**Background**

A car-parts plant needs floor-mounted six-axis industrial robot arms to move castings and heavy grippers between machines and pallets. The plant runs the robots in guarded cells and repairs them with its own fitters. The robots are mid-priced, so purchase cost matters, but so does every hour of standstill. The maker is a machine builder that machines bought-in castings and expects to build 400 a year.

**Goals**

- Carry 170 kg, gripper included, with a reach of 2,650 mm to the wrist centre.
- Accept a load whose centre of gravity lies 200 mm ahead of the tool face and 150 mm off its axis.
- Turn a full circle about the vertical axis, and pick with the tool pointing down from tables 700 mm high, as near as 1 m from that axis.
- Reach at least 100°/s on the three main axes and 180°/s on the three wrist axes.
- Return to a taught point within ±0.1 mm.
- Keep its position count when the supply is off.
- Let fitters change any motor without taking the robot off its floor fixing.

**Constraints**

- Mass under 1,250 kg. A forklift truck must be able to move it.
- Foot and connectors within 850 mm square.
- Three-phase 400 V from a separate cabinet. Air at 6 bar must be brought from the base to a take-off near the forearm.
- Dust and splashing coolant: IP54 for the body, IP65 for the wrist.
- Existing grippers need a 125 h8 outer pilot, a 63 H7 bore, six M10 threads on a 100 mm circle and one 10 mm dowel hole on the same circle.
- The maker hobs and grinds spur gears but can't cut bevel gears. Its lathes take no casting longer than half a metre.
- The volume doesn't pay for permanent metal moulds.

# The design

**What 170 kg does to six joints**

I start with the links. Axis 2 lies 307 mm ahead of axis 1 and 560 above the floor. The lower arm is 1,080 long. The forearm's line runs 195 above axis 3, with the wrist centre 1,265 along it, which is √(1,265² + 195²) = 1,280 from axis 3. Axis 2 stops at 80°, so the wrist centre gets out to 307 + 1,080 × sin 80° + 1,280 = 2,650 mm. With axis 2 only 290 ahead it would stop 16 mm short. The tool face is another 185 on.

The load weighs 1,668 N. With the forearm level it puts 1,668 × 1.45 = 2,420 N m on axis 3, and the forearm and wrist bring that to an estimated 3,690. Axis 2 sees about 9,100 N m at full reach. At the permitted offset the load's centre is √(385² + 150²) = 413 mm from axis 5, or 689 N m on axes 4 and 5. Axis 6 gets 250 N m.

Should motor 3 sit low and work the elbow through a parallelogram? That would take a 32 kg motor and a 44 kg reducer off the arm's head, about 800 N m at axis 2. But the elbow stands at -81° when stretched and near +60° for the close table pick. Over those 140° the linkage's lever falls to about a third of its crank at each end. I put the drive in the elbow and give it -95° to +80°.

**Holding up the shoulder**

A bare drive on axis 2 would need 9,100 / (164 × 0.8) = 69 N m from its motor, more than twice what axis 3 needs. A counterweight half a metre behind the axis would weigh over 1,100 kg to give 5.5 kN m. A gas spring is compact, but the plant's fitters would have to recharge it. I choose coil springs in a drum.

The drum swings on trunnions 590 behind axis 2, and its rod pulls on a pin 198 behind that axis. With the arm upright, pin and trunnions are in line with the axis and the springs give no torque. At 80° forward the rod has come out by 197 mm. Three nested springs of 21, 16 and 13 mm wire, 54 N/mm together, go from 17.5 to 28 kN. On a lever of 195 mm that is 5.5 kN m. Their force grows almost with the pins' distance, so the moment follows the sine of the lean, as gravity's does. An estimated 3,780 N m is left at worst.

Axes 1 to 3 can then share one 35 N m motor. At 80% efficiency it holds 4,200 N m through 150:1, 4,590 through 164:1 and 4,480 through 160:1. The cycloidal reducers of axes 2 and 3 have a life torque of 3,700, and their own main bearings carry the joints. Axis 1 lifts nothing. Its 7,800 N m peak accelerates the load, and loads each of the eight M20 anchors sideways with 7,800 / (8 × 0.42) = 2.3 kN. Their pull from overturning is still to be worked out.

The drum pulls 198 mm beside the centre of reducer 2's bearings, which costs them up to 5.5 kN m of tilting moment. In return the lower arm can pass beside the shoulder, with a scoop in its back for the drum. The supplier must state whether those bearings carry it along with axis 1's hard starts.

**Cables through joints that turn**

A motor in line with axis 1 would block the best way for the cables. I set it 140 mm aside, on a 28:112 spur pair ahead of a hollow 37.5:1 reducer. Twelve leads and the air tube, in an acetal-lined tube, rise through the middle. A free loop in the base puts 1,450 mm of harness into the twist. Axis 4 is hollow too, with a 30:70 pair.

A full circle also needs a stop that gets out of its own way. A fixed block as wide as the dog, with no pads, would still cost (34 + 22) / 233 rad, or 14° of the circle. A swinging dog lets the turret run ±180° and stops it at 182°. What speed its pads can stop must be calculated before release.

**A wrist that carries its motors**

Motors behind the elbow would need nested shafts down the forearm and bevel gears, which this shop can't cut. Motors 5 and 6 weigh 18 kg, which costs axis 3 about 200 N m, so they go into the wrist. Motor 5 lies across the fork and drives by a belt over 219 mm centres. Motor 6 sits in the tilting body, and its leads leave through a hollow trunnion and wind three turns round a drum.

| Axis | Load | Reducer's life torque | Motor holds |
|---|---|---|---|
| 4 | 689 N m | 980 | 1,300 |
| 5 | 689 N m | 1,000 | 1,140 |
| 6 | 250 N m | 500 | 590 |

Reducer 4 also carries the forearm's bending. I estimate 7,000 N m at the hardest start of axis 3, against a rating of 7,500, so it has tapered-roller bearings; 7% is too little on an estimate. The forearm casting, 137 outside and 117 inside along its tubular part, sees 7,000 N m / 118 cm³ = 59 MPa, to be checked against fatigue at its notches once the iron's grade is set.

Ten M10 on an 88 circle hold the tilting body. At 38 kN each and a friction of 0.15 they slip at 2,500 N m, against a 1,900 peak. The four M8 at the nose slip at 1,090 against 1,000, so two dowels back them.

**Iron, patterns and machining**

At 400 a year patterns pay and metal dies don't. The links are sand-cast ductile iron. Aluminium of the same section would bend about 2.4 times as far, and ±0.1 mm at full reach is only 8 arc seconds. The iron castings get draft and mostly 3 mm of stock on machined faces. In the fork, both seats of axis 5 are finished in one set-up. The forearm is over 600 long, so its ends are milled. Of the castings, only the two wrist covers are aluminium.

Gears are hobbed, case-hardened and ground in 16MnCr5. Pins are case-hardened, small stop pieces are C45, and brackets are laser-cut sheet. The coil's two guides are sintered PA12, which needs no mould. Motors, reducers, bearings, seals and connectors are bought.

**Putting it together and mending it**

Assembly runs from the base up: reducer 1, turret, lower arm with reducer 2, elbow, forearm. The wrist is built on a bench. Reducer 5 enters between the cheeks from the front and moves aside into its seat, and the empty tilting body follows. The balancer is closed under a press. A long M10 through the drum's floor holds its piston while the pins go in. The harness is drawn in before its split glands close.

Motors 1 to 4 come off from outside with four screws each. Motor 5 is under the belt cover. Motor 6 comes out with the nose and reducer 6. The brakes are in the motors, so the arm must be propped first. A prop holds it only from below, and without a load the springs can drive it up, so axis 2 also has a lock that holds both ways with motor 2 out. With the arm upright, an M16 × 55 screw from the robot's box goes through a lug on the turret into the arm's stop block. It is turned in only by hand, as the two stand 4 mm apart. The springs give no torque there, and the 4,070 N m of the offset load, on a radius of 183 mm, put 22 kN across the screw. In shear alone it would bear about 100, but over the gap it also bends. With 2 mm of bearing at each side the lever is 8 mm, which makes 180 N m, or 730 MPa at the thread's root. The screw must therefore be of grade 12.9, which yields at 1,100. If motor 2 fails at another angle, a hoist and a strap to the floor must hold the arm while its brake is opened and it is brought upright.

**Against the brief**

- **Reach:** met, at 2,650 mm with axis 2 at its limit of 80°.
- **Payload:** held by the motors, but missed on life. With 170 kg on the flange, axis 2 runs at up to 3,780 N m, 2% over its reducer's life torque, and axis 3 is right at its own. The larger reducers below must cure this.
- **Offset load:** missed on life. The motors hold it by a tenth, on weights and a spring rate yet to be measured, but reducer life falls short. It adds 380 N m, so axes 2 and 3 run at about 4,160 and 4,070 N m, 12 and 10% over life torque. Both need a larger reducer, with a life torque above 4,160 N m; how far above, and whether motor 2 still holds the load, depends on the weight that the new reducer 3 adds to axis 2. Reducer 4's tilting moment in hard starts comes to 7,000 + 380 = 7,380 N m before this load's extra inertia, which may take it past 7,500; axis 3 must start more gently or reducer 4 grow, and then be tested.
- **Full circle and close pick:** met, with ±180° on axis 1, and axes 2, 3 and 5 at -21°, 62° and 49° for the pick, inside their limits.
- **Speed:** met, with 110 to 120°/s on the main axes and 205 to 305°/s on the wrist. Axis 2, the slowest, takes 110 / 6 × 164 = 3,007 of its motor's 3,200 rpm.
- **Repeatability:** to be tested.
- **Position count:** met, by a lithium cell that feeds all six encoders; its 3.5 Ah or so last some 145 days at 1 mA.
- **Motor changes:** met with the arm locked upright; bringing it there with motor 2 dead is to be tested. Motor 6 is the slowest.
- **Mass:** met as drawn, at an estimated 1,092 kg; the larger reducers still to come, with their castings, may add less than 158.
- **Forklift:** two pockets of 118 × 58 mm are in the base; balance on the forks is to be tested.
- **Floor space:** met, at 710 × 735 mm with the sockets, which leaves 115 mm for the cabinet's plugs.
- **Supply and air:** met; the air outlet is on the elbow.
- **IP54 and IP65:** to be tested, after a seal is added at the wrist's trunnion, where so far only the bearing's own seals face the jets.
- **Gripper face:** met in size, with a 125 pilot, a 63 bore, and six M10 and a 10 mm dowel hole on the 100 circle; h8 and H7 must go on its drawing.
- **Price:** not costed.

Some weak spots remain. The shoulder's cable loop bends with every stroke and is a wearing part. Its life needs a test, and that of the springs, at up to 850 MPa, a fatigue sum. The buffers of axes 2 and 3 stop only a slow overrun, and about 2° beyond axis 2's front stop the balancer's piston strikes its guide. The three large motors therefore have safety-rated encoders, by which the cabinet limits angle and speed. These limits must brake both axes from full speed with 170 kg before they meet the buffers, and that braking distance has still to be worked out. The supplier must confirm the ratings and special cases of reducers 5 and 6. The fork has heavy corners, so its first castings are to be X-rayed.

I haven't yet put the larger reducers of axes 2 and 3 or the trunnion's seal into the model below. They hold up its release, as they change castings or their machining; a larger reducer 4 would too. So do the braking distance and the sum for axis 1's stop pads, which protect people.

design.py (build123d, millimetres) builds the pieces and their assembly, and ends with product, the parts list, where each made piece names the folder of its shop programs. Its other words: bodies: what moves as one, the first standing still; joins: how the copies of a body hold; joints: a tree, each at 0 in the pose drawn; stops: copies that meet at the end of a range; loops: pins that close a linkage; couples: gears, screws, belts and cables; followers: pushed along until they touch; springs: their two ends; cables: drawn only; order: each copy with the way it comes from, and how far; show: about six seconds of the product at work; stands: false if it is held, hung or bolted down; mounted: what a wall, door or bench holds; pushed: stays until it is moved on; in_place: wound, tied or threaded where it sits; yearly: how many are made in a year; spec: the ratings, loads, sizes and flows of such a product; drives: what moves each axis; tools: tool points with their payload; unit: two parts of one bought reducer or screw. Part 1 of 4:

FILE: design.py
"""Six-axis industrial robot arm: payload 170 kg, reach 2650 mm. The arm reaches toward -x."""
import math
from functools import cache
from typing import NamedTuple

from build123d import *

X, Y, Z = Vector(1, 0, 0), Vector(0, 1, 0), Vector(0, 0, 1)
CUT, KEEP, HERE = Mode.SUBTRACT, Mode.INTERSECT, Location()


def facing(point, way, across=None):
    """A frame at a point, with its z along way."""
    return Plane(point, x_dir=across or (Y if abs(way.X) > 0.9 else X), z_dir=way).location


def side(y):
    """A frame for side outlines (x, z) at y; it looks toward -y."""
    return facing((0, y, 0), -Y)


def polar(d, angles):
    return [(d / 2 * math.cos(math.radians(a)), d / 2 * math.sin(math.radians(a))) for a in angles]


def ring(d, count):
    return polar(d, [(k + 0.5) * 360 / count for k in range(count)])


def groups(d, angles):
    """Three like groups of holes, between a reducer's three crankshafts."""
    return polar(d, [middle + a for middle in (60, 180, 300) for a in angles])


def rectangle(x0, x1, y0, y1, r=0):
    return [(x0, y0, r), (x1, y0, r), (x1, y1, r), (x0, y1, r)]


def mirrored(half):
    """A whole outline from the half that lies on one side of its first axis."""
    return half + [(c[0], -c[1], *c[2:]) for c in reversed(half) if c[1]]


class Bolts(NamedTuple):
    """A screwed joint. at: the face where the threads begin, z toward the heads."""
    at: Location
    spots: list
    size: int
    length: int
    grip: float  # from that face to under the heads
    sunk: float = 0  # depth of the counterbores
    wall: float = 0  # thickness, where the holes run through a wall

    @property
    def thread(self):
        engaged = self.length - self.grip
        return math.ceil((self.wall if 0 < self.wall <= engaged + self.size else engaged) + 2 * PITCH[self.size])

    @property
    def drilled(self):
        return math.ceil(self.wall + 2 * PITCH[self.size] + 1 if self.wall else self.thread + 3 * PITCH[self.size])


class Motor(NamedTuple):
    frame: float
    body: float
    cap: float
    cap_width: float
    flange: float
    pilot: float
    circle: float
    bolt: int
    shaft: float
    shaft_length: float
    key: float
    key_rise: float
    end_screw: int
    plug: float


class Reducer(NamedTuple):
    """Heights run from the output face toward the motor."""
    carrier: float
    length: float
    body: float
    body_span: tuple
    flange: float
    flange_span: tuple
    bore: float
    sun: float
    cranks: float  # circle of the three crankshafts
    gear_width: float
    seal_at: float
    face_seal: float
    cord: float
    way: tuple = ()  # where grease that has passed the discs and a crank's bearings leaves the output face
    bearing: tuple = ()  # bore, outside and width of the main bearings, where they aren't of the usual proportions
    face_cord: float = 0  # where the face seal is thinner than the case seal
    discs: float = 0  # diameter of the cycloid discs, where they are larger than the carrier


# Metric threads and their holes
PITCH = {3: 0.5, 4: 0.7, 5: 0.8, 6: 1, 8: 1.25, 10: 1.5, 12: 1.75, 16: 2, 20: 2.5, 24: 2}
CORE = {3: 2.5, 4: 3.3, 5: 4.2, 6: 5, 8: 6.8, 10: 8.5, 12: 10.2, 16: 14, 20: 17.5, 24: 22}
CLEAR = {3: 3.4, 4: 4.5, 5: 5.5, 6: 6.6, 8: 9, 10: 11, 12: 13.5, 16: 17.5, 20: 22}
HEAD = {3: 5.5, 4: 7, 5: 8.5, 6: 10, 8: 13, 10: 16, 12: 18, 16: 24, 20: 30}
SINK = {5: 9.5, 6: 11, 8: 15, 10: 18, 12: 20, 16: 26, 20: 33}
SOCKET = {3: 2.5, 4: 3, 5: 4, 6: 5, 8: 6, 10: 8, 12: 10, 16: 14, 20: 17}
DRAFT, STOCK, LEAD_IN, RELIEF = 1.2, 3, 0.8, 1
EDGE_BREAK = 0.3  # cut edges that a hand meets are broken by the chamfer mill, or on small pieces by tumbling
FIT, EASY_FIT, SNUG = 0.04, 0.14, 0.02  # two clearances and a bearing's or pin's interference, on the diameter
GASKET, GASKET_SET, RUBBER_GRIP = 1, 0.85, 0.8
SEAL_LEAD, SEALED, FLOAT = (2, 30), True, 1  # length and angle of the lead-in to a bore that a seal enters; end play of a floating bearing

# Axes and links
SHOULDER_X, SHOULDER_Z, ARM_LENGTH, ELBOW_RISE, FOREARM_REACH, HAND_LENGTH = 307, 560, 1080, 195, 1265, 185
POSE = {1: -51, 2: -35.5, 3: 19, 4: 0, 5: 75, 6: 0}
RANGE = {1: (-180, 180), 2: (-60, 80), 3: (-95, 80), 4: (-200, 200), 5: (-125, 125), 6: (-360, 360)}
OVERRUN = 2  # the hard stops of axes 1 to 3 lie this far beyond the controller's limits
BASE = Rot(0, 0, -POSE[1])
SHOULDER = Pos(-SHOULDER_X, 0, SHOULDER_Z)
ARM = SHOULDER * Rot(0, -POSE[2], 0)
ARM_HEAD = ARM * Pos(0, 0, ARM_LENGTH)
ELBOW = ARM_HEAD * Rot(0, -POSE[3], 0)
WRIST = ELBOW * Pos(-FOREARM_REACH, 0, ELBOW_RISE)
HAND = WRIST * Rot(0, -POSE[5], 0)

# Servo motors, reducers and gears
LARGE = Motor(174, 190, 100, 108, 18, 114.3, 200, 12, 35, 60, 10, 3, 8, 30)
MEDIUM = Motor(130, 135, 65, 84, 12, 110, 145, 8, 22, 38, 6, 2.5, 6, 20)
LONG = MEDIUM._replace(body=175, cap=45)
SMALL = Motor(100, 143, 45, 72, 10, 80, 100, 6, 19, 35, 6, 2.5, 5, 21)  # flange IEC 60072 FF100, which covers the O-ring's recess by 6 all round
LEAD_GROOVE = (30, 10, 26)  # in the side of motor 6, where its flying leads lie: width, depth, reach ahead of axis 5
COLLAR, PILOT_HEIGHT, MOTOR_CORD = 10, 4, 2
SEAL_STEP = {m: (m.pilot + 2.8 * MOTOR_CORD, 0.8 * MOTOR_CORD) for m in (LARGE, MEDIUM, SMALL)}  # for the O-ring round a motor's pilot
R1 = Reducer(300, 100, 350, (12, 122), 404, (82, 110), 100, 120, 204, 16, 116, 270, 3, (112, 0))
R2 = Reducer(215, 118, 248, (8, 118), 295, (20, 50), 56, 50, 104, 16, 62, 194, 3, *polar(120, [120]))
R3 = R2._replace(face_seal=133, face_cord=2)  # its O-ring lies between the grease way and the screws, whose holes run through the arm's head
# The main bearings of reducer 4 are tapered rollers at 25 degrees, back to back, whose load centres lie 150 apart: 47 kN each at the 7000 N m of the hardest start of axis 3
R4 = Reducer(180, 96, 202, (6, 96), 238, (7, 69), 56, 66, 116, 12, 76, 120, 2, (50, 0), (168, 192, 20))
# The pin ring of reducer 5 is its flange, which is let into the fork's near cheek from the inside and lies flush with its round end
R5 = Reducer(118, 61, 148, (5, 61), 190, (11, 49), 40, 0, 0, 0, 55, 56, 2, bearing=(112, 138, 11), discs=146)
# The pin ring of reducer 6 is the round neck of the hand; its flange has four flats, so that it passes between the cheeks
R6 = Reducer(96, 56, 120, (5, 60), 165, (45, 53), 32, 30, 56, 8, 57, 44, 2, bearing=(92, 112, 9), discs=120)
PIN_RING_6, CAP_SPAN_6, FLATS_6 = 136, (13, 18), 138  # the cap holds the front main bearing, and the span is that of its rim
INPUT_BEARING_5 = (47, 45, 57)  # outside and heights; it counts with the shaft
MODULE, BACKLASH = 2, 0.12
TEETH_1, TEETH_4, WHEEL_1, WHEEL_4 = (112, 28), (70, 30), (20, 90, 100 + SNUG / 2, 36), (14, 52, 60 + SNUG / 2, 25)  # wheels: width, bore, hub, length
PINION_1, PINION_4 = (22, 48, 52), (15, 36, 39)  # width, hub, length
WASHER_1, WASHER_4 = (42, 5), (30, 3)
OFFSET_1, OFFSET_4 = MODULE * sum(TEETH_1) / 2, MODULE * sum(TEETH_4) / 2
BEARING_1, BEARING_4, BEARING_5, DRUM_BEARING, EYE_BEARING = (100, 125, 13), (60, 78, 10), (60, 85, 13), (25, 52, 23), (35, 72, 28)
SEAL_1, SEAL_4 = (80, 100, 10), (45, 60, 7)
TUBE_1, TUBE_4 = (70, 80, 88, 24, 210, 0.09), (37, 45, 50, 20, 180, 0.06)  # bore, outside, collar, seat, length, interference
TUBE_LINER, LINER_GRIP = (64, 69.6, 76, 2, 230), (0.1, 20)  # in the tube of axis 1: bore, outside, collar, its thickness, length under it; interference and length of its seat
PULLEY_TEETH, BELT_PITCH, BELT_WIDTH, BELT_CENTRES = (56, 28), 5, 25, 219
BELT_Z, PORT_5_Z = 22, 24  # above the belt room's floor; the grease ports in the flange of reducer 5, above its output face
GREASE_WAY = 8

# Base
FOOT, FOOT_CORNER, FOOT_HEIGHT, BASE_TOP, NECK_TOP, NECK, WELL = 355, 40, 32, 195, 218, 400, 356
BASE_PLAN = mirrored([(-385, 0, 440), (-314, -172, 10), (-200, -347, 10), (60, -347, 12), (235, -165, 20), (343, -165, 12)])
BASE_ROOM = mirrored([(-352, 0, 300), (-296, -164, 30), (-188, -326, 30), (50, -326, 30), (226, -144, 30), (322, -144, 20)])
BASE_BAYS = [mirrored([(225, 0, 190), (120, -186, 10), (184, -186, 10), (224, -142, 20), (320, -142, 20)]),
             *[[(-298, s * 92, 10), (-184, s * 92, 10), (-112, s * 186, 10), (-270, s * 186, 20)] for s in (1, -1)]]
ROOM_TOP, BAY_TOP, DECK_Z, BELL_MOUTH = 92, 177, 140, 16
FORK_POCKET, BASE_NOTCH = (204, 322, 114, 172, 5), (-380, -206, -72, 72, 14)
NOTCH_FLOOR, PLATE_X, PLATE_Z, PLATE_SIZE, PLATE_WINDOW, PLATE_THICK = 122, 346, 112, (270, 146), (244, 104), 4
ANCHORS = [(sx * a, sy * b) for sx in (1, -1) for sy in (1, -1) for a, b in ((325, 270), (270, 325))]
ANCHOR_HOLE, ANCHOR_SPOT, EARTH_SPOT = 22, (40, 2), 28
FOOT_DOWEL, FOOT_DOWELS = 16, [(-328, 228), (328, -228)]  # reamed holes that locate the robot on its floor plate
BASE_SEAT = [(R1.carrier, 5), (TUBE_1[1], 5 + DECK_Z - ROOM_TOP)]
TOOLING_HOLES = ring(288, 12)  # through the deck, under the reducer but outside its seal

# Turret
DISC, DISC_Z, DISC_TOP, DECK_LOW, DECK_TOP, TROUGH_Z, MOTOR_1_Z = 464, 250, 272, 294, 326, 315, 334
DECK_PLAN = [(-272, 0), (-262, -45, 30), (-165, -175, 80), (-112, -330, 10), (150, -330, 20), (226, 0), (200, 130, 120), (95, 236, 30), (-95, 236, 30), (-262, 104, 30)]
RING, RING_Y, MOTOR_2_Y, OUTPUT_2_Y = 320, (-40, 100), 135, -60
RING_LUG = [(-108, 110), (-96, 186, 10), (8, 220), (14, 234, 4), (62, 234, 8), (80, 130)]  # the lug by which axis 2 is zeroed and locked
PEDESTAL_POCKET = [(-305, 392, 8), (-255, 332, 14), (-172, 332, 14), (-197, 428, 10), (-257, 398)]
PEDESTAL = [(-417, 470), (-285, 290, 30), (-205, 268), (-140, 268), (-177, 480)]
BALANCER_Y, TRUNNION_X, CHEEK_GAP, CHEEK_THICK, FAR_CHEEK = -195, 283, 298, 25, 30
THRUST_PAD = (60, 2)  # on the inside of each cheek; the gap is milled between the two
CHEEK = [(-128, 304, 12), (168, 370, 70), (TRUNNION_X, SHOULDER_Z, 76), (150, 290, 224)]  # circles that the outline runs round
CHEEK_Y = BALANCER_Y - CHEEK_GAP / 2 - THRUST_PAD[1] - CHEEK_THICK
CROSS_BEAM = [(86, 310), (130, 349, 30), (262, 396, 12), (300, 396), (300, 310)]  # joins the cheeks under the drum, and takes the springs' pull in torsion
HAUNCH, HAUNCH_SPAN = [(-120, 268), (-222, 268, 100), (-345, 310), (-120, 310)], (-84, 156)  # under the cradle's floor, from the disc out to the near cheek
HAUNCH_POCKET, HAUNCH_SCREWS = (30, 278, 295, 5), slice(17, 21)  # width, floor, roof and radius of the pockets between its ribs; a screw's head stands in each
TURRET_BOLTS, DECK_SCREWS = ring(378, 24), (0, 1, 2, 3, 4, 7, 8, 13, 14, 15, 16, 21, 22)
LUG_BOSS = (-270, -200, 304, 30)  # carries the lug of axis 1: its ends, its top and half its width
CHEEK_PADS, CHEEK_PAD = [(50, 422), (205, 422)], (52, 22, 5)
GEAR_ROOM_TOP, TURRET_CORE, MOTOR_1_BOSS, MOTOR_1_FACE = 296, 76, (-90, 90, 0, 230), (190, 190, 10)
TURRET_SEAT = [(R1.body + EASY_FIT, 14, SEALED)]
GLAND_1_BOSS, GLAND_1_FACE = (74, 54), (156, 120, 10)
TURRET_CENTRE = [(BEARING_1[1] + SNUG, BEARING_1[2] + FLOAT), (BEARING_1[1] - 9, BEARING_1[2] + FLOAT + RELIEF), (SEAL_1[1], BEARING_1[2] + FLOAT + RELIEF + SEAL_1[2], SEALED), (TUBE_1[1] + 6, 48)]
MOTOR_1_SEAT, MOTOR_SEAT, MOTOR_FACE = [SEAL_STEP[LARGE], (LARGE.pilot, 6), (72, 42)], [SEAL_STEP[LARGE], (LARGE.pilot, 60)], (180, 180, 10)
MOTOR_CORE, GREASE_ROOM_TOP, GEAR_SPACE_2, GEAR_SPACE_3 = LARGE.pilot - 2 * STOCK, 139, 212, 172
SHOULDER_SEAT = [(R2.flange + 1, 30), (R2.body, 58, SEALED)]

# Lower arm
ARM_PARTING, ARM_OUTER, HUB_Y, HEAD_Y, OUTPUT_3_Y, RECESS_Y, ARM_WALL = -150, -275, -44, -116, -120, -195, 18
HUB, ARM_TOP, CRANK, LOBE, RECESS = 157, 122, 198, 46, 196
ARM_EDGE = [(CRANK, 0, LOBE), (342, 205, -200), (-3853, 430, 4000), (0, ARM_LENGTH, ARM_TOP), (-1968, 612, -1900)]
ARM_ARCH, ARM_HUB = [(-145, 48, 8), (-50, -246, -300)], [(0, 0, HUB), (172, -104, -40)]
ARM_KNEE, ARM_SLOPE = 940, 10.5
FOOT_GAP, FOOT_ARCH = 95, (60, 120, 25)  # the open foot's width; heights and corner radius of its end in the back wall
ARM_FACET = (-960, 745, 950, 26)  # centre, radius and slope of the bevel on the front edge
ARM_PADS, ARM_PAD, CORE_HOLE = [(48, 331), (54, 798)], (92, 26, 13), 64  # core holes in the inner wall
EYE_GAP, EYE_BOSS, EYE_NOSE = 44, 80, 46  # between the two bosses of the lobe; on the inner one stands a nose, against which the rod's bearing is clamped
HUB_SEAT, HEAD_SEAT = [(R2.body + 4, 11), (R2.carrier, 16)], [(R3.carrier, 4)]
STOP_BLOCK, BUFFER = (36, 40, 40), (30, 16)
STOP_2, STOP_3 = (183, -22), (174, -160)  # radius and angle of the blocks on the arm

# Elbow housing
ELBOW_PARTING, ELBOW_FACE_Y, MOTOR_3_Y, ELBOW_RING = -40, -70, 45, 300
ELBOW_FRONT, ELBOW_BACK, MOTOR_4_X, OUTPUT_4_X = -265, -168, -165, -334
ELBOW_BLOCK = [(-116, 314, 50), (-116, 112, 60), (-72, 60, 16), (ELBOW_PARTING, 59), (60, 62, 40), (178, 118, 30), (178, 272, 30), (70, 313, 60), (ELBOW_PARTING, 316)]
ELBOW_WEB = [(-255, 72), (-185, 45, 110), (-118, -84), (55, 134), (-175, 160), (-255, 160)]
ELBOW_SEAT, ROLL_SEAT = [(R3.body, 28, SEALED)], [(R4.body, 30, SEALED)]
WHEEL_ROOM_X, GREASE_WAY_X, ROLL_CORE = -198, -191, 40
ROLL_CENTRE = [(BEARING_4[1] + SNUG, BEARING_4[2] + FLOAT), (BEARING_4[1] - 6, BEARING_4[2] + FLOAT + RELIEF), (SEAL_4[1], BEARING_4[2] + FLOAT + RELIEF + SEAL_4[2], SEALED), (TUBE_4[1] + 5, 38)]
MOTOR_4_SEAT, MOTOR_4_PAD, MOTOR_4_FACE = [SEAL_STEP[MEDIUM], (MEDIUM.pilot, 6), (70, 34)], 134, (136, 136, 17)

# Forearm; lengths run forward from reducer 4
TUBE, TUBE_BORE, BELL, BELL_SPAN, FOREARM_END, FOREARM_FLANGE, SPIGOT = 137, 100, 238, (-5, 27), 596, 18, (120, 5)
TUBE_WALL, NECK_SECTION, SHOULDER_CUT, SCALLOP = 10, (78, 84, 25), 141, 125
BELL_SEAT, END_SEAT = [(R4.carrier, 5), (TUBE_4[1], 31)], [(105, 30, SEALED)]
FOREARM_LUGS, BELL_CONE = (184, 409), (17, 204)  # where the bell begins to narrow, and to what diameter
ROOT_BEVEL = 6.5  # cast where the tube meets its wrist flange, so that the cuts under the screw heads leave no square edge

# Wrist; x runs back from axis 5
WRIST_R, WRIST_BACK, WRIST_CORNER, NEAR_Y, FAR_Y, RIM, BELT_RIM = 94, 300, 38, -140, 118, 13, 11
NECK_X = FOREARM_REACH + OUTPUT_4_X - FOREARM_END
FORK_Y, FORK_ROOT, OUTPUT_5_Y, BELT_FLOOR, CABLE_FLOOR, CABLE_COVER_END = (-78, 74), 137, -67, -108, 92, 184
CHEEK_GROOVE = (108, 146, 4)  # round the trunnion, in the far cheek
MOTOR_ROOM = mirrored([(148, -84, 28), (258, -84, 12), (290, -52, 12)])
LEDGE, LEDGE_Y, LEDGE_HOLES = (200, 290, 66.5), (30, 44), [(x, z) for x in (212, 250) for z in (-73, 73)]  # two ledges beside motor 5, by which the casting is screwed down for milling
LID_EDGE, LID_THICK, NECK_BORE = 187, 2, 110  # a lid behind the cable cover opens on the plugs of motor 5
NECK_ROOM = (136, 255, 319)  # the neck is cored out behind its seat: diameter and both ends
PITCH_RECESS, PITCH_SEAT, TRUNNION_SEAT, NECK_SEAT = R5.flange + 1, [(R5.body, 13, SEALED)], [(BEARING_5[1] + SNUG, 20)], [(SPIGOT[0], 6)]
CHEEK_END, PITCH_LAND = 32, 186  # where the near cheek ends beside the flange of reducer 5, and the raised seat of that flange
PITCH_WEB, WELL_CORNER = (208, 12), 10  # diameter and thickness of the web that carries reducer 5; it stands above the belt room's floor
COVER_HEIGHT, CABLE_COVER_HEIGHT, COVER_WALL, COVER_BEVEL, COVER_GRIP, COVER_STOCK = 24, 32, 5, (22, 14), 7, 2
MOTOR_PLATE, MOTOR_PLATE_THICK, PLATE_NOTCH, PLATE_CROP, TENSION_BLOCK = (-129, 66, -72, 72), 10, (-71, 24), 16, (14, 40, 14)
BODY_HALF, BODY_ENDS, BODY_Y, BODY_ROOM = 65, (-86, 113), (-70, 67), (109, 12.5, 105)  # the room's width, the crop of its corners, and its end
BODY_MOUTH = (24, 8, 20)  # the corners are cropped further at the mouth, for a sealing land inside the nose's counterbores: crop, its depth, and where it has run out
NOSE_HALF, PORT_6_Z, NOSE_LENGTH, BODY_BOSS = 66.5, 10, 24, 131
NOSE_SEAT, BODY_SEAT, STUB_SEAT = [(R6.body, 7.5, SEALED), (86, 19), (SMALL.pilot, NOSE_LENGTH)], [(R5.carrier, 3), (44, 18)], [(36, 15)]
STUB = (30, 68, 25, 33, 10)  # bore, collar, length to the collar, length, pilot's length
STUB_CIRCLIP, STUB_GROOVE = (57, 68, 2), 2.15  # DIN 471 60x2 and the width of its groove; it keeps the bearing against the collar
TOOL_FLANGE, TOOL_THICK, TOOL_CIRCLE, TOOL_PILOT, TOOL_LIP = 125, 22, 100, (63, 6), 3

# Balancer; lengths run from the trunnions toward the rod's pin
DRUM, DRUM_BORE, DRUM_SPAN, DRUM_FLOOR, CAP_THICK, DRUM_LUGS, LUG_EYE = 270, 236, (-180, 298), -168, 24, (-110, 198), 12
DRUM_PAD = (124, 38, 268, 3)  # for the rating plate: length, width, place, height
DRUM_CROWN, CAP_SPIGOT, SHIM = -188, 14, (25, 35, 1.5)  # the shims line the drum up with the rod's eye and leave it 1 of end play, of which the cheeks take 0.2 at full pull
DRUM_SEAT, BOSS_SEAT, BOSS_SPAN = [(DRUM_BORE + 4, CAP_SPIGOT + 2)], [(DRUM_BEARING[1] - SNUG, 21), (45, 22.5)], 290
ROD, ROD_LENGTH, ROD_FOOT, EYE_REACH, PIN, PIN_HEAD = 40, 463, 31, 50, 25, (66, 10)
ROD_LEAD = (4, 1.2)  # length and depth of the lead-in for bushes and wiper, at both ends
EYE, EYE_NECK, EYE_RELIEF = (92, 36), (60, 10, 26), (21, 4)  # outside and width; the neck's place, radius and width before it is turned; the relief of the shank's thread
EYE_SEAT = [(EYE_BEARING[1] - SNUG, (EYE[1] + EYE_BEARING[2]) / 2), (65, EYE[1])]
CIRCLIP, CIRCLIP_GROOVE, THRUST_RING = (65, 75, 2.5), 2.65, (45, 64, 5, 3)  # the ring's shoulder, its rim, and their thicknesses
PIN_SHOULDER, PIN_STANDOFF = BALANCER_Y - ARM_OUTER - EYE_BEARING[2] / 2, 1.5  # the rod pin bears on the bearing, and its head stays off the lobe
PIN_SEAT = [(48, PIN_SHOULDER + EYE_BEARING[2] + THRUST_RING[2]), (EYE_BEARING[0], 123)]
GUIDE, BUSH, WIPER = (100, 10, 62, 145), (ROD, 44, 30), (ROD, 50, 5)  # flange, its thickness, tube, length
SPRING_GUIDE = (98, 100, 109, 225, 20)  # a tube on the piston that keeps the slender inner spring straight: bore, seat, outside, length, taper
PISTON, SPRING_STEPS = (226, 12, 54, 140), [(184, 10), (144, 18), (SPRING_GUIDE[1] + 2 * STOCK, 38)]  # the steps centre the springs and the guide
SPRING_RISES = [0] + [z for _, z in SPRING_STEPS[:-1]]
GUIDE_SPIGOT, GUIDE_SHOULDER = SPRING_GUIDE[1] + 0.1, SPRING_RISES[-1] + RELIEF
CAP_SINK = 14  # narrow counterbores, as the cap's screws stand close to its rim
CAP_SEATS = [(231, CAP_SPIGOT), (181, CAP_SPIGOT + 7), (141, CAP_SPIGOT + 12)]
# Three nested springs, 54 N/mm together: 17.5 kN with the arm upright and 28 kN at full reach. Their force rises nearly as the distance of the pins does,
# so their moment follows the sine of axis 2, as gravity's does. They are wound alternate ways, shot-peened and preset, and bear 790 to 850 MPa at full reach.
# Outside, wire, working coils, free length
SPRINGS = {"Outer spring": (228, 21, 8, 753), "Middle spring": (178, 16, 10.75, 812), "Inner spring": (138, 13, 13.5, 780)}
SPRING_WIRE = "chrome-silicon 54SiCrV6, EN 10089, hardened and tempered to 1800 MPa"

# Harness fittings
CLAMP, BUNDLE, UNION_HOLE, TIP_ROOM = (71, 30, 58), 42, 14.5, 22
BRACKET_THICK, BEND_R = 6, 8
FOOT_PLATE, HEAD_PLATE = (-45, 45, -60, 75, 6), [(-56, -108, 6), (0, -124, 6), (-4, -2, 7)]
TIE_HOLE = (8, [(-14, -52)])  # in the head plate, for the sleeve's cable tie; ties are left off
TURRET_BRACKET, ELBOW_BRACKET = (92, 92, 33, 138), (96, 140, 96, 74)  # width and length of the shelf, then of the leg
BOARD, BOARD_HOLES, STANDOFF, STANDOFF_HOLE = (100, 36, 1.6), [(x, y) for x in (-45, 45) for y in (-13, 13)], 10, 4.2
BOARD_INLET, BOARD_OUTLET = (30, 0), (-30, 11)
BASE_BUNDLE = 52  # all the leads in their sleeve
HANGER = (BASE_BUNDLE, 60, 20, 55)  # bore, outside, width, drop under the deck
# Split glands over the cable tubes: outside, height, span of the screws; width and thickness of the ears
GLAND_1, GLAND_4, GLAND_EAR, GLAND_4_TURN = (100, 22, 122), (60, 18, 78), (14, 6), 42
# The flying leads of motor 6 wind side by side round a drum on axis 5, three turns with the axis at zero. Over its range the coil's mean radius goes from 56 to 70 (power)
# and from 48 to 60 (encoder), clear of drum and liner. Each ends in an in-line plug: the plug's diameter, the coil's radius, and the angle at which the lead leaves it
COIL_PLUGS = {"power 6": (21, 58, 90), "encoder 6": (16, 50, 50)}
COIL_PLUG_SPAN, COIL_TURNS, COIL_Y, GROMMET, GROMMET_HOLES = (66, 120), 3, (106, 138), (36, 3, 20), 6  # the grommet's head, its height, its length
COIL_DRUM, COIL_NOTCH = (76, 3, 42, 4), (26, 9, -128)  # outside, wall, height, skirt; width, depth, angle
COIL_LINER, COIL_LINER_GAP = (108, 151, 2.5, 47), (-62, 10)  # hole, bore, wall, height; angles
END_SEAL_HOLES = {"power 5": (9, 27), "encoder 5": (-9, 27), "power 6": (28, 32), "encoder 6": (-28, 32)}

# Stop of axis 1: a lug, let into the turret, swings a dog against one of two buffer pads, which ribs on the base back
DOG, DOG_X, DOG_SWING, DOG_PIVOT, TURRET_LUG = (88, 22, 44), 300, 35, (28, 38, 4.5), (54, 34, 30)
DOG_PAD, DOG_RIB, LUG_BEVEL, LET_IN, DOG_BOSS = (52, 38, 28, 62), (56, 40), 15, 6, (46, 167)  # the pad's length, thickness, height and distance from the pivot

# Places of the drives: each reducer's frame lies on its output face, each motor's on its flange
CARRIER_1, CASE_1 = BASE * Pos(0, 0, DECK_Z) * Rot(0, 0, 180), Pos(0, 0, DECK_Z)
INPUT_1 = CASE_1 * Rot(0, 0, 90)
SLEEVE_1, SLEEVE_4 = (84, 140, 132), (47, 96, 120)  # bore, flange, height of the face that carries the wheel
GEAR_1 = INPUT_1 * Pos(0, 0, SLEEVE_1[2])
MOTOR_1 = facing((0, OFFSET_1, MOTOR_1_Z), -Z)
CARRIER_2, CASE_2 = ARM * facing((0, OUTPUT_2_Y, 0), Y), SHOULDER * facing((0, OUTPUT_2_Y, 0), Y)
MOTOR_2 = SHOULDER * facing((0, MOTOR_2_Y, 0), -Y, -Z)
CARRIER_3, CASE_3 = ARM_HEAD * facing((0, OUTPUT_3_Y, 0), Y), ELBOW * facing((0, OUTPUT_3_Y, 0), Y)
MOTOR_3 = ELBOW * facing((0, MOTOR_3_Y, 0), -Y)
CASE_4 = ELBOW * facing((OUTPUT_4_X, 0, ELBOW_RISE), X)
GEAR_4 = CASE_4 * Pos(0, 0, SLEEVE_4[2])
MOTOR_4 = ELBOW * facing((MOTOR_4_X, OFFSET_4, ELBOW_RISE), -X, -Y)
FOREARM = ELBOW * facing((OUTPUT_4_X, 0, ELBOW_RISE), -X, Z)
CARRIER_5, CASE_5 = HAND * side(OUTPUT_5_Y), WRIST * side(OUTPUT_5_Y)
SEAT_5, BELT_SIDE = CASE_5 * Pos(0, 0, R5.flange_span[1]), WRIST * side(BELT_FLOOR)
PLATE_5 = BELT_SIDE * Pos(BELT_CENTRES, 0, 0)
MOTOR_5 = PLATE_5 * Rot(0, 0, -90)
TENSIONER = BELT_SIDE * Pos(130, 0, 0)
MOTOR_6 = HAND * facing((BODY_ENDS[0], 0, 0), -X)
CASE_6 = HAND * facing((TOOL_THICK - HAND_LENGTH, 0, 0), X)
TOOL = HAND * facing((-HAND_LENGTH, 0, 0), -X)
MOTORS = {1: MOTOR_1, 2: MOTOR_2, 3: MOTOR_3, 4: MOTOR_4, 5: MOTOR_5, 6: MOTOR_6}
ROTORS = {**MOTORS, 1: MOTOR_1 * Rot(0, 0, 180 / TEETH_1[1]), 4: MOTOR_4 * Rot(0, 0, 180 / TEETH_4[1])}
FLIP = Rot(180, 0, 0)

# Places of the balancer
TRUNNION = Vector(TRUNNION_X, BALANCER_Y, SHOULDER_Z)
CRANK_PIN = (ARM * Pos(CRANK, BALANCER_Y, 0)).position
PIN_REACH = (CRANK_PIN - TRUNNION).length
BALANCER = facing(TRUNNION, (CRANK_PIN - TRUNNION) / PIN_REACH, Y.cross(CRANK_PIN - TRUNNION))
PISTON_Z = PIN_REACH - EYE_REACH - ROD_LENGTH - ROD_FOOT
PISTON_AT, CAP_AT = BALANCER * Pos(0, 0, PISTON_Z), BALANCER * Pos(0, 0, DRUM_SPAN[1])
GUIDE_AT, ROD_AT = CAP_AT * Pos(0, 0, CAP_THICK), PISTON_AT * Pos(0, 0, ROD_FOOT)
SPRING_SEATS = [PISTON_AT * Pos(0, 0, rise) for rise in SPRING_RISES]
SPRING_LENGTHS = {name: DRUM_SPAN[1] + depth - CAP_SPIGOT - PISTON_Z - rise for name, (_, depth), rise in zip(SPRINGS, CAP_SEATS, SPRING_RISES)}
DRUM_BOSSES = [BALANCER * facing((0, s * BOSS_SPAN / 2, 0), Y * s) for s in (-1, 1)]
THRUST_FACES = [facing(TRUNNION + Y * s * CHEEK_GAP / 2, Y * -s, X * s) for s in (-1, 1)]
PINS = [facing((TRUNNION_X, CHEEK_Y, SHOULDER_Z), -Y), facing((TRUNNION_X, 0, SHOULDER_Z), Y)]
PIN_LENGTHS, ROD_PIN_AT, EYE_AT = (51, 70), ARM * facing((CRANK, ARM_OUTER, 0), -Y), BALANCER * facing((0, 0, PIN_REACH), -Y, -Z)
# A walled scoop in the arm's back clears the drum even with the rear buffer pressed home, and the drum's lugs dip into two core holes in its floor
SCOOP, SCOOP_SPAN, SCOOP_CORNER, BUFFER_GIVE = DRUM + 6, (145, 720), 65, 1.5  # the span runs from the rod's pin; the buffer gives so many degrees
LEANING = (Rot(0, RANGE[2][0] - OVERRUN - BUFFER_GIVE, 0) * Pos(SHOULDER_X + TRUNNION_X, 0, 0)).position - X * CRANK  # from the rod's pin to the trunnions, in the arm's frame
SCOOP_AT = facing((CRANK, BALANCER_Y, 0), LEANING.normalized(), LEANING.cross(Y))
SCOOP_HOLES = [SCOOP_AT * facing((SCOOP / 2, 0, LEANING.length - z), X) for z in DRUM_LUGS]

# Places of covers, brackets and stops
PLATE_SEAT = BASE * facing((PLATE_X, 0, PLATE_Z), X)
PLATE_AT = PLATE_SEAT * Pos(0, 0, GASKET_SET)
PLATE_FACE = PLATE_AT * Pos(0, 0, PLATE_THICK)
SOCKETS, SOCKET_SPANS = [PLATE_FACE * Pos(x, -26, 0) for x in (-53, 76)], (130, 83)  # sizes 24 B and 10 B, between their screws
BATTERY_AT, BOARD_AT = PLATE_FACE * Pos(68, 28, 0), PLATE_FACE * Pos(-65, 28, -STANDOFF) * FLIP
BELT_COVER_SEAT, CABLE_COVER_SEAT = WRIST * side(NEAR_Y), WRIST * facing((0, FAR_Y, 0), Y)
STUB_AT, LID_AT = HAND * facing((0, BODY_Y[1], 0), Y), CABLE_COVER_SEAT
GLANDS, END_SEAL_AT = [Pos(0, 0, MOTOR_1_Z), ELBOW * facing((MOTOR_4_X, 0, ELBOW_RISE), X, Z) * Rot(0, 0, GLAND_4_TURN)], FOREARM * Pos(0, 0, FOREARM_END + SPIGOT[1])
PLUG_FEET = {name: WRIST * side(CABLE_FLOOR) * Rot(0, 0, angle) * facing((r, -sum(COIL_PLUG_SPAN) / 2, 0), -Z, -Y) for name, (_, r, angle) in COIL_PLUGS.items()}
COIL_DRUM_AT, COIL_LINER_AT = STUB_AT * Pos(0, 0, STUB[3]), WRIST * facing((0, CABLE_FLOOR, 0), Y)
FOOT_PLATE_AT = ARM * facing((-6, ARM_PARTING, -24), -Y)
HEAD_PLATE_AT = ARM * facing((0, ARM_OUTER, ARM_KNEE), -Y) * Rot(-ARM_SLOPE, 0, 0) * Pos(0, ARM_LENGTH - ARM_KNEE, 0)
TURRET_BRACKET_AT = facing((-352, RING_Y[1], 280), Y)
ELBOW_BRACKET_AT = ELBOW * facing((ELBOW_BACK, -22, 342), X)
SHELVES = [at * Rot(-90, 0, 0) * Pos(0, 0, BRACKET_THICK) for at in (TURRET_BRACKET_AT, ELBOW_BRACKET_AT)]
CLAMPS = [SHELVES[0] * Pos(-10, 62, -BRACKET_THICK) * FLIP, FOOT_PLATE_AT * Pos(0, -25, BRACKET_THICK), SHELVES[1] * Pos(-15, 62, 0) * Rot(0, 0, 90)]
UNION_AT, OUTLET_AT = PLATE_FACE * Pos(0, 28, 0), SHELVES[1] * Pos(28, 118, 0)
BLOCKS = [Pos(0, 0, z) * Rot(0, angle, 0) * facing((0, y, r), Y) for z, y, (r, angle) in ((0, HUB_Y, STOP_2), (ARM_LENGTH, HEAD_Y, STOP_3))]  # in the arm's frame
STOP_GAP = STOP_BLOCK[0] / 2 + BUFFER[1]
LUGS_2, LUGS_3 = ([(Rot(0, stop[1] - end + way * OVERRUN, 0), way) for end, way in zip(ends, (1, -1))]
                  for ends, stop in ((RANGE[2], STOP_2), ((-RANGE[3][1], -RANGE[3][0]), STOP_3)))
BUFFERS = [*[SHOULDER * turn * facing((way * STOP_GAP, -22, STOP_2[0]), X * -way) for turn, way in LUGS_2],
           *[ELBOW * turn * facing((way * STOP_GAP, -93, STOP_3[0]), X * -way) for turn, way in LUGS_3],
           *[WRIST * facing((FORK_ROOT, 0, z), -X) for z in (-36, 36)]]
LUG_AT, DOG_AT = facing((-233, 0, DISC_Z + LET_IN), -Z), BASE * Pos(DOG_X, 0, BASE_TOP)
DOG_PADS = [DOG_AT * Rot(0, 0, -s * DOG_SWING) * Pos(-DOG_PAD[3], s * DOG[1] / 2, 0) * Rot(0, 0, 90 - 90 * s) for s in (1, -1)]

# Zero marks: a reamed hole on each side of each joint. With the axis at zero, the pair takes a gauge pin (axes 2 and 4) or a two-pin gauge
MARK, MARK_DEPTH, MARK_2, MARK_4, MARK_LUG = 6, 6, (36, 205), 132, 26
MARKS = {"Base": [(BASE * facing((0, NECK / 2 - 0.5, NECK_TOP - 9), Y), MARK_DEPTH)],
         "Turret": [(facing((0, DISC / 2, DISC_Z + 9), Y), MARK_DEPTH), (SHOULDER * side(0) * Pos(*MARK_2, 0), MARK_LUG + 1)],
         "Lower arm": [(ARM * side(HUB_Y) * Pos(*MARK_2, 0) * FLIP, MARK_DEPTH), (ARM_HEAD * Rot(0, 45, 0) * Pos(0, -134, ARM_TOP - 0.3), MARK_DEPTH)],
         "Elbow housing": [(ELBOW * Rot(0, 45, 0) * Pos(0, -55, ELBOW_RING / 2 - 0.4), MARK_DEPTH), (ELBOW * facing((ELBOW_FRONT, 0, ELBOW_RISE - MARK_4), -X), MARK_DEPTH)],
         "Forearm": [(FOREARM * Pos(-MARK_4, 0, BELL_SPAN[0]) * FLIP, MARK_LUG + 1)],
         "Wrist fork": [(WRIST * Pos(0, 82, WRIST_R + 1.3), MARK_DEPTH)],
         "Tilting body": [(HAND * Pos(0, 40, BODY_HALF + 0.2), MARK_DEPTH)],
         "Nose": [(HAND * Pos(BODY_ENDS[0] - PORT_6_Z, 0, NOSE_HALF + 0.2), MARK_DEPTH)],
         "Tool flange": [(HAND * Pos(8 - HAND_LENGTH, 0, TOOL_FLANGE / 2), MARK_DEPTH)]}


def motor_bolts(at, m, length, wall=0):
    return Bolts(at * FLIP, ring(m.circle, 4), m.bolt, length, m.flange, wall=wall)


def end_bolt(at, m, length, grip):
    return Bolts(at * Pos(0, 0, m.shaft_length), [(0, 0)], m.end_screw, length, grip)


def rim_spots(*backs):
    r = WRIST_R - RIM / 2
    return [(-r, 0), *[(x, s * r) for x in (5, *backs[:-1]) for s in (1, -1)], (backs[-1] - RIM / 2, 0)]


# Screws and plugs are set with a sealing threadlocker, which also shuts the holes that run through a wall; it is no join here
# The nose on the tilting body and the fork on the forearm are bedded in liquid flange sealant, which leaves metal on metal
# Screwed joints, grade 12.9 socket screws but for the hexagon jack screw
SCREWS = {
    "Carrier 1 screw": [Bolts(CARRIER_1, groups(240, (-18, 0, 18)), 16, 100, 76, 24)],
    "Centre gear screw": [Bolts(GEAR_1, ring(124, 6), 6, 20, 12, 8)],
    "Turret screw": [Bolts(Pos(0, 0, DISC_Z), [p for k, p in enumerate(TURRET_BOLTS) if k in DECK_SCREWS], 12, 70, 46, 80, 28)],
    "Cradle screw": [Bolts(Pos(0, 0, DISC_Z), TURRET_BOLTS[HAUNCH_SCREWS], 12, 50, HAUNCH_POCKET[1] - RELIEF - DISC_Z, 70, 28)],
    "Large motor screw": [motor_bolts(MOTORS[k], LARGE, 35) for k in (1, 2, 3)],
    "Large shaft screw": [end_bolt(ROTORS[k], LARGE, 25, grip) for k, grip in ((1, 7), (2, 10), (3, 10))],
    "Carrier 2 screw": [Bolts(CARRIER_2, groups(160, (-30, -10, 10, 30)), 16, 120, 100, 18)],
    "Case 2 screw": [Bolts(CASE_2 * Pos(0, 0, R2.flange_span[1]), ring(276, 16), 12, 120, 97, 13, 30)],
    "Carrier 3 screw": [Bolts(CARRIER_3 * FLIP, groups(160, (-30, -10, 10, 30)), 16, 100, OUTPUT_3_Y - RECESS_Y)],
    "Case 3 screw": [Bolts(CASE_3 * Pos(0, 0, R3.flange_span[1]) * FLIP, ring(272, 16), 12, 45, 30)],
    "Case 4 screw": [Bolts(CASE_4 * Pos(0, 0, R4.flange_span[1]) * FLIP, ring(218, 16), 8, 65, 52, 10)],
    "Roll gear screw": [Bolts(GEAR_4, ring(82, 4), 6, 14, 7, 7)],
    "Roll motor screw": [motor_bolts(MOTOR_4, MEDIUM, 25)],
    "Medium shaft screw": [end_bolt(ROTORS[4], MEDIUM, 25, 14)],
    "Forearm screw": [Bolts(FOREARM, ring(156, 16), 8, 40, BELL_SPAN[1])],
    "Wrist screw": [Bolts(FOREARM * Pos(0, 0, FOREARM_END) * FLIP, [(sx * a, sy * b) for sx in (1, -1) for sy in (1, -1) for a, b in ((71, 46), (54, 65))], 10, 35, FOREARM_FLANGE)],
    "Case 5 screw": [Bolts(SEAT_5, ring(162, 12), 8, 25, PITCH_WEB[1], 12)],
    "Carrier 5 screw": [Bolts(CARRIER_5, ring(88, 10), 10, 55, 42, 19, 21)],
    "Pitch motor screw": [motor_bolts(MOTOR_5, MEDIUM, 20, MOTOR_PLATE_THICK)],
    "Motor plate screw": [Bolts(BELT_SIDE, [(x, y) for x in (112, 136) for y in (-52, 52)], 8, 22, MOTOR_PLATE_THICK)],
    "Tension block screw": [Bolts(TENSIONER, [(0, -13), (0, 13)], 5, 25, TENSION_BLOCK[2])],
    "Jack screw": [Bolts(TENSIONER * facing((-TENSION_BLOCK[0] / 2, 0, 6.5), -X), [(0, 0)], 6, 35, 10, wall=TENSION_BLOCK[0])],
    "Pulley screw": [end_bolt(at, MEDIUM, 16, 4) for at in (ROTORS[5], BELT_SIDE)],
    "Belt cover screw": [Bolts(BELT_COVER_SEAT, rim_spots(138, 245, WRIST_BACK), 5, 16, COVER_GRIP + GASKET_SET, 12)],
    "Cable cover screw": [Bolts(CABLE_COVER_SEAT, rim_spots(125, CABLE_COVER_END), 5, 14, COVER_GRIP + GASKET_SET, 22)],
    "Trunnion screw": [Bolts(STUB_AT, ring(48, 4), 6, 45, STUB[3], wall=12.5)],
    "Lid screw": [Bolts(LID_AT, [(x, s * z) for x, z in ((193, 28), (193, 86), (253, 86), (292, 38)) for s in (1, -1)], 4, 10, LID_THICK + GASKET_SET)],
    "Nose screw": [Bolts(MOTOR_6, ring(152, 4), 8, 45, NOSE_LENGTH + R6.flange_span[1] - R6.flange_span[0])],
    "Small motor screw": [motor_bolts(MOTOR_6, SMALL, 18)],
    "Small shaft screw": [end_bolt(MOTOR_6, SMALL, 16, 6)],
    "Case 6 screw": [Bolts(CASE_6 * Pos(0, 0, CAP_SPAN_6[1]) * FLIP, polar(128, range(0, 360, 20)), 4, 12, CAP_SPAN_6[1] - CAP_SPAN_6[0])],
    "Reducer 6 screw": [Bolts(MOTOR_6 * Pos(0, 0, NOSE_LENGTH) * FLIP, polar(144, [corner + a for corner in range(45, 360, 90) for a in (-9, 9)]), 6, 25, 17, NOSE_LENGTH - 17, 8)],
    "Flange screw": [Bolts(CASE_6 * FLIP, ring(82, 12), 8, 25, 13, 9)],
    "Cap screw": [Bolts(CAP_AT, polar(254, range(0, 360, 30)), 8, 35, 15, 9)],
    "Guide screw": [Bolts(GUIDE_AT, ring(82, 4), 6, 16, 4, 6, CAP_THICK + CAP_SPIGOT - CAP_SEATS[1][1])],
    "Piston screw": [Bolts(ROD_AT * FLIP, [(0, 0)], 20, 50, 20, ROD_FOOT + PISTON[1] - 20)],
    "Pin screw": [Bolts(at, ring(48, 4), 5, 14, 4.5, 5.5) for at in PINS],
    "Rod pin screw": [Bolts(ROD_PIN_AT * Pos(0, 0, -PIN_SEAT[1][1]), [(0, 0)], 12, 130, 114, wall=17)],
    "Lug screw": [Bolts(LUG_AT, [(14, 0), (-9, 0)], 12, 35, TURRET_LUG[2] - 12, 12)],
    "Dog screw": [Bolts(DOG_AT * Pos(0, 0, -LET_IN), [(0, 0)], 16, 75, DOG[2] + 5 + LET_IN, wall=BASE_TOP - LET_IN - DOG_BOSS[1])],
    "Pad screw": [Bolts(at, [(x, DOG_PAD[1] - 7) for x in (-16, 16)], 6, 30, DOG_PAD[2] - 7, 7) for at in DOG_PADS],

    "Gland screw": [Bolts(at, polar(sizes[2], (0, 180)), 6, 16, GLAND_EAR[1]) for at, sizes in zip(GLANDS, (GLAND_1, GLAND_4))],
    "Plug foot screw": [Bolts(at, [(-12, 18), (12, 18)], 4, 10, 3) for at in PLUG_FEET.values()],
    "Coil guide screw": [Bolts(COIL_DRUM_AT, polar(52, (0, 180)), 4, 8, COIL_DRUM[1]), Bolts(COIL_LINER_AT, ring(124, 3), 4, 8, COIL_LINER[2])],
    "Plate screw": [Bolts(PLATE_SEAT, [(x, y) for x in (-124, 0, 124) for y in (-63, 63)], 6, 14, PLATE_THICK + GASKET_SET)],
    "Socket screw": [Bolts(at, [(x, y) for x in (-span / 2, span / 2) for y in (-16, 16)], 4, 10, 5, wall=PLATE_THICK) for at, span in zip(SOCKETS, SOCKET_SPANS)],
    "Battery screw": [Bolts(BATTERY_AT, [(-44, 0), (44, 0)], 4, 8, 3, wall=PLATE_THICK)],
    "Outlet screw": [Bolts(OUTLET_AT, [(-12, 0), (12, 0)], 4, 20, 15, wall=BRACKET_THICK)],
    "Board screw": [Bolts(BOARD_AT, BOARD_HOLES, 3, 6, BOARD[2])],
    "Earth screw": [Bolts(BASE * at, [(0, 0)], 8, 16, 3.6) for at in (Pos(310, 205, FOOT_HEIGHT - 1), Pos(140, -70, ROOM_TOP) * FLIP)],
    "Bracket screw": [Bolts(at, spots, 6, 14, BRACKET_THICK) for at, spots in (
        (TURRET_BRACKET_AT, [(29.5, -100), (29.5, -126)]), (FOOT_PLATE_AT, [(-32, 30), (32, 30)]),
        (HEAD_PLATE_AT, [(-36, -104), (-14, -110)]), (ELBOW_BRACKET_AT, [(-32, -56), (32, -56)]))],
    "Clamp screw": [Bolts(at, [(-26, 0), (26, 0)], 6, 50, 44, 14, BRACKET_THICK) for at in CLAMPS],
}
JOINT = {name: joints[0] for name, joints in SCREWS.items()}
CASE_1_HOLES = JOINT["Turret screw"]._replace(spots=JOINT["Turret screw"].spots + JOINT["Cradle screw"].spots)
# Grease ports, two an axis: inlet and vent on axes 1 to 4, inlet and outlet on axes 5 and 6
PORTS = [Bolts(Pos(0, 0, TROUGH_Z), [(-60, -140), (70, -100)], 10, 10, 0, wall=TROUGH_Z - GEAR_ROOM_TOP),
         *[Bolts(at * FLIP * Pos(0, 0, STOCK), polar(196, (0, 180)), 10, 10, 0, wall=wall) for at, wall in ((MOTOR_2, 61), (MOTOR_3, 46))],
         Bolts(ELBOW * facing((ELBOW_BACK, 0, ELBOW_RISE), X), polar(120, (100, 195)), 10, 10, 0, wall=ELBOW_BACK - GREASE_WAY_X),
         *[Bolts(WRIST * Rot(0, a, 0) * facing((-R5.flange / 2, OUTPUT_5_Y - PORT_5_Z, 0), -X), [(0, 0)], 10, 10, 0, wall=(R5.flange - R5.discs) / 2) for a in (30, -60)],
         *[Bolts(MOTOR_6 * facing((s * NOSE_HALF, 0, PORT_6_Z), X * s), [(0, 0)], 10, 10, 0, wall=24) for s in (1, -1)]]
# The old grease of axes 1 to 4 leaves beyond the reducer, by a way in the link that is bolted to its output face
WAYS = [at * Pos(*r.way, 0) for at, r in ((CARRIER_1, R1), (CARRIER_2, R2), (CARRIER_3, R3), (CASE_4, R4))]
WAY_DEPTHS = (22, 24, 0, 13)
DRAINS = [Bolts(at, [(0, 0)], 10, 10, 0, wall=wall) for at, wall in (
    (BASE * Pos(BASE_NOTCH[1] - 3, 0, 138) * Rot(0, -80, 0), 95), (CARRIER_2 * Rot(0, 0, 120) * facing((HUB - 1.5, 0, -20), X), 94),
    (WAYS[2] * Pos(0, 0, RECESS_Y - OUTPUT_3_Y) * FLIP, OUTPUT_3_Y - RECESS_Y), (CASE_4 * facing((BELL / 2, 0, -10), X), 68))]
# The springs are greased through the drum's floor; a long M10 screw there holds the piston while the pins go in or out
DRUM_PORT = Bolts(BALANCER * Pos(0, 0, DRUM_CROWN) * FLIP, [(0, 0)], 10, 26, 0, wall=DRUM_FLOOR - DRUM_CROWN)
BUFFER_HOLES = [Bolts(at, [(0, 0)], 8, 10, 0, wall=12 * (k > 3)) for k, at in enumerate(BUFFERS)]
ARM_PAD_HOLES = Bolts(ARM * side(ARM_OUTER - ARM_PAD[2]), [(x + s * 20, z) for x, z in ARM_PADS for s in (1, -1)], 8, 16, 0, wall=ARM_PAD[2] + ARM_WALL)
HEAD_HOLES = Bolts(HEAD_PLATE_AT, [(14, -130), (42, -130)], 6, 8, 0)  # for a second cable plate
# With axis 2 at zero, a loose screw through the turret's lug into the arm's stop block locks it while motor 2 is out; lug and block stand 4 apart
LOCK_HOLE = Bolts(ARM * BLOCKS[0] * Pos(0, 0, STOP_BLOCK[2]), [(0, 0)], 16, 55, MARK_LUG + 4)
CHEEK_PAD_HOLES = Bolts(side(CHEEK_Y - CHEEK_PAD[2]), [(x + s * 15, z) for x, z in CHEEK_PADS for s in (1, -1)], 8, 12, 0)
JACK_HOLES = Bolts(FOREARM * Pos(0, 0, BELL_SPAN[1]), polar(194, range(15, 360, 90)), 8, 32, 0, wall=32)  # to press the forearm off its seat
LUG_HOLES = Bolts(FOREARM * facing((TUBE / 2 + 15, 0, 0), X), [(0, z) for z in FOREARM_LUGS], 8, 12, 0)
TOOL_HOLES = Bolts(TOOL, polar(TOOL_CIRCLE, range(0, 360, 60)), 10, 20, 0, wall=TOOL_THICK + TOOL_LIP)
EYE_THREAD = Bolts(ROD_AT * Pos(0, 0, ROD_LENGTH), [(0, 0)], 24, 38, 0)
HANGER_HOLE = Bolts(BASE * Pos(95, -135, ROOM_TOP) * Rot(0, 0, 50) * FLIP, [(0, 0)], 8, 12, 0)
NIPPLE_HOLE = Bolts(Pos(0, 0, PIN_HEAD[1]), [(0, 0)], 6, 5, 0)
# Dowels 8 x 24 that clock each link on its drive; z points into the made piece
# Each stands beside a pilot, so it is a diamond pin: its two lands face round the joint and clock it, and it gives 0.11 either way along the radius
DOWEL, DOWEL_DEPTH, WRIST_DOWEL = 8, 11, (72, 24)
DOWEL_LENGTH, DOWEL_TAPER = {6: 20, 8: 24}, (0.8, 3)  # the tapered ends stand just off the floors of both holes, which keep the pin from wandering
SHORT_HEAD = 5  # of the pin on axis 5, as the tilting body can move only 7 along that axis between the cheeks
DIAMOND = {6: (5.95, 1.5, 4.5), 8: (7.94, 2, 6)}  # a diamond head: diameter over the lands, their width, and the width over the ridges
DOWELS = [CARRIER_1 * Pos(-80, 0, 0) * FLIP, CARRIER_2 * Pos(80, 0, 0) * FLIP, CARRIER_3 * Pos(80, 0, 0) * FLIP,
          FOREARM * Pos(78, 0, 0), FOREARM * Pos(*WRIST_DOWEL, FOREARM_END), CARRIER_5 * Rot(0, 0, 72) * Pos(50, 0, 0) * FLIP, CASE_6 * Pos(32, 0, 0) * FLIP]
DOWELS_PRESSED = [*DOWELS[:4], DOWELS[4] * facing((0, 0, 0), -Z, Vector(WRIST_DOWEL)), DOWELS[6]]  # z along the shank, x along the joint's radius
NOSE_DOWEL, NOSE_DOWEL_HOLE = Vector(59, 28), (6, 9)  # a round dowel 6 x 16 locates the nose, and a diamond one opposite clocks it
NOSE_DOWELS = [MOTOR_6 * Pos(NOSE_DOWEL * s) for s in (1, -1)]
TOOL_DOWEL = TOOL * Pos(0, TOOL_CIRCLE / 2, 0)


# ---------------------------------------------------------------- sketches and features

def outline(corners):
    """A face through corners (x, y) or (x, y, radius)."""
    points = [Vector(*c[:2]) for c in corners]
    if sum(a.cross(b).Z for a, b in zip(points, points[1:] + points[:1])) < 0:
        return outline(corners[::-1])
    bends = []
    for k, (p, c) in enumerate(zip(points, corners)):
        a, b = (points[k - 1] - p).normalized(), (points[(k + 1) % len(points)] - p).normalized()
        r, half = c[2] if len(c) > 2 else 0, math.radians(a.get_angle(b)) / 2
        bends.append((p + a * r / math.tan(half), p + (a + b).normalized() * (r / math.sin(half) - r), p + b * r / math.tan(half)) if r else (p,))
    return joined(bends)


def joined(bends):
    """A face from corners and three-point arcs, with straight lines between them."""
    edges = []
    for bend, following in zip(bends, bends[1:] + bends[:1]):
        if len(bend) == 3:
            edges.append(Edge.make_three_point_arc(*bend))
        if (following[0] - bend[-1]).length > 1e-6:
            edges.append(Edge.make_line(bend[-1], following[0]))
    return Face(Wire(edges))


def wrapped(circles):
    """A face whose outline runs anticlockwise round circles (x, y, radius); a negative radius is a hollow."""
    normals = []
    for (x0, y0, r0), (x1, y1, r1) in zip(circles, circles[1:] + circles[:1]):
        normals.append(math.atan2(y1 - y0, x1 - x0) - math.acos((r0 - r1) / math.hypot(x1 - x0, y1 - y0)))
    bends = []
    for k, (x, y, r) in enumerate(circles):
        sweep = (normals[k] - normals[k - 1]) % math.copysign(math.tau, r)
        bends.append([Vector(x + r * math.cos(a), y + r * math.sin(a)) for a in (normals[k - 1] + f * sweep for f in (0, 0.5, 1))])
    return joined(bends)


def disc(d, x=0, y=0):
    return Pos(x, y, 0) * Face(Wire.make_circle(d / 2))


def oblong(length, width, r=0, x=0, y=0):
    return outline(rectangle(x - length / 2, x + length / 2, y - width / 2, y + width / 2, r))


def hexagon(flats):
    return outline(polar(flats / math.cos(math.pi / 6), range(0, 360, 60)))


def prism(face, z0, z1, at=HERE, mode=Mode.ADD):
    extrude(at * Pos(0, 0, z0) * face, z1 - z0, mode=mode)


def pad(face, up, down=0, at=HERE, edge=0, draft=DRAFT, mode=Mode.ADD):
    """A drafted extrusion to one or both sides of its sketch, with rounded outer edges."""
    halves = []
    for height, below in ((up, False), (down, True)):
        if height:
            half = Solid.extrude_taper(face, Z * height, draft)
            if edge:
                half = half.fillet(edge, half.faces().sort_by(Axis.Z)[-1].edges())
            halves.append(at * (half.mirror(Plane.XY) if below else half))
    add(halves, mode=mode)


def bevelled(face, z0, at):
    """A cast seat that stands STOCK above the frame. No cutter reaches its edge, so it is cast with a bevel of which some outlasts the facing."""
    seat = Solid.extrude(Pos(0, 0, z0) * face, Z * (STOCK - z0))
    add(at * seat.chamfer(STOCK + LEAD_IN, None, seat.faces().sort_by(Axis.Z)[-1].edges()))


def spun(profile, at=HERE, mode=Mode.ADD):
    """A revolve of corners (radius, z) about the frame's z."""
    revolve(at * Plane.XZ.location * outline(profile), Axis.Z.located(at), mode=mode)


def sleeve(bore, outside, z0, z1, at=HERE, mode=Mode.ADD):
    spun(rectangle(bore / 2, outside / 2, z0, z1), at, mode)


def holes(profile, places):
    tool = Solid.revolve(Plane.XZ.location * outline(profile), 360, Axis.Z)
    add([at * tool for at in places], mode=CUT)


def within(frame, at):
    return frame.inverse() * at


def places(b, frame=HERE):
    return [within(frame, b.at) * Pos(x, y, 0) for x, y in b.spots]


def point_depth(d):
    """Of a 118 degree drill."""
    return d / 2 / math.tan(math.radians(59))


def tapped(frame, *joints):
    for b in joints:
        r, core = b.size / 2, CORE[b.size] / 2
        holes([(0, 5), (r, 5), (r, -b.thread), (core, -b.thread), (core, -b.drilled), (0, -b.drilled - point_depth(2 * core))], places(b, frame))


def cleared(frame, *joints):
    for b in joints:
        r = CLEAR[b.size] / 2
        top = [(SINK[b.size] / 2, b.grip), (SINK[b.size] / 2, b.grip + b.sunk)] if b.sunk else []
        holes([(0, -1), (r, -1), (r, b.grip), *top, (0, b.grip + b.sunk)], places(b, frame))


def reamed(at, d=DOWEL, depth=DOWEL_DEPTH):
    """A blind reamed hole that runs along the frame's z."""
    core = d / 2 - 0.125
    holes([(0, -1), (d / 2, -1), (d / 2, depth), (core, depth), (core, depth + 1), (0, depth + 1 + point_depth(2 * core))], [at])


def bored(at, steps, above=STOCK + 2):
    """A stepped seat (diameter, depth) under the frame, with a lead-in at its mouth and a longer one at each step that is SEALED."""
    profile, top = [], 0
    for d, depth, *sealed in steps:
        long, angle = SEAL_LEAD if sealed else (0 if top else LEAD_IN, 45)
        profile += [(d / 2 + long * math.tan(math.radians(angle)), -top)] * bool(long) + [(d / 2, -top - long), (d / 2, -depth)]
        top = depth
    spun([(0, above), (profile[0][0], above), *profile, (0, -top)], at, CUT)


def marked(frame, name):
    r = MARK / 2
    for at, depth in MARKS[name]:
        holes([(0, 1), (r, 1), (r, -depth), (0, -depth - point_depth(MARK))], [within(frame, at)])


def drained(frame, *axes):
    r = GREASE_WAY / 2
    for k in axes:
        tapped(frame, DRAINS[k - 1])
        if depth := WAY_DEPTHS[k - 1]:
            holes([(0, 1), (r, 1), (r, -depth), (0, -depth - point_depth(GREASE_WAY))], [within(frame, WAYS[k - 1])])


def faced(at, face, height=STOCK + 7):
    """Takes the casting's stock off a face."""
    prism(face, 0, height, at, CUT)


def threads(frame, *joints):
    return [{"male": False, "d": b.size, "pitch": PITCH[b.size], "from": at.position, "to": (at * Pos(0, 0, -min(b.wall or b.thread, b.thread))).position}
            for b in joints for at in places(b, frame)]


def gear_outline(teeth):
    """Involute teeth of 20 degrees, the first centred on +x."""
    pitch_r, angle = MODULE * teeth / 2, math.radians(20)
    base, root, tip = pitch_r * math.cos(angle), pitch_r - 1.25 * MODULE, pitch_r + MODULE
    involute = lambda a: math.tan(a) - a
    half = lambda r: (math.pi * MODULE / 2 - BACKLASH) / (2 * pitch_r) + involute(angle) - involute(math.acos(min(base / r, 1)))
    at = lambda r, a: Vector(r * math.cos(a), r * math.sin(a))
    bends = []
    for k in range(teeth):
        middle, radii = k * math.tau / teeth, (root, pitch_r, tip)
        bends += [[at(r, middle - half(r)) for r in radii], [at(r, middle + half(r)) for r in radii[::-1]]]
    return joined(bends)
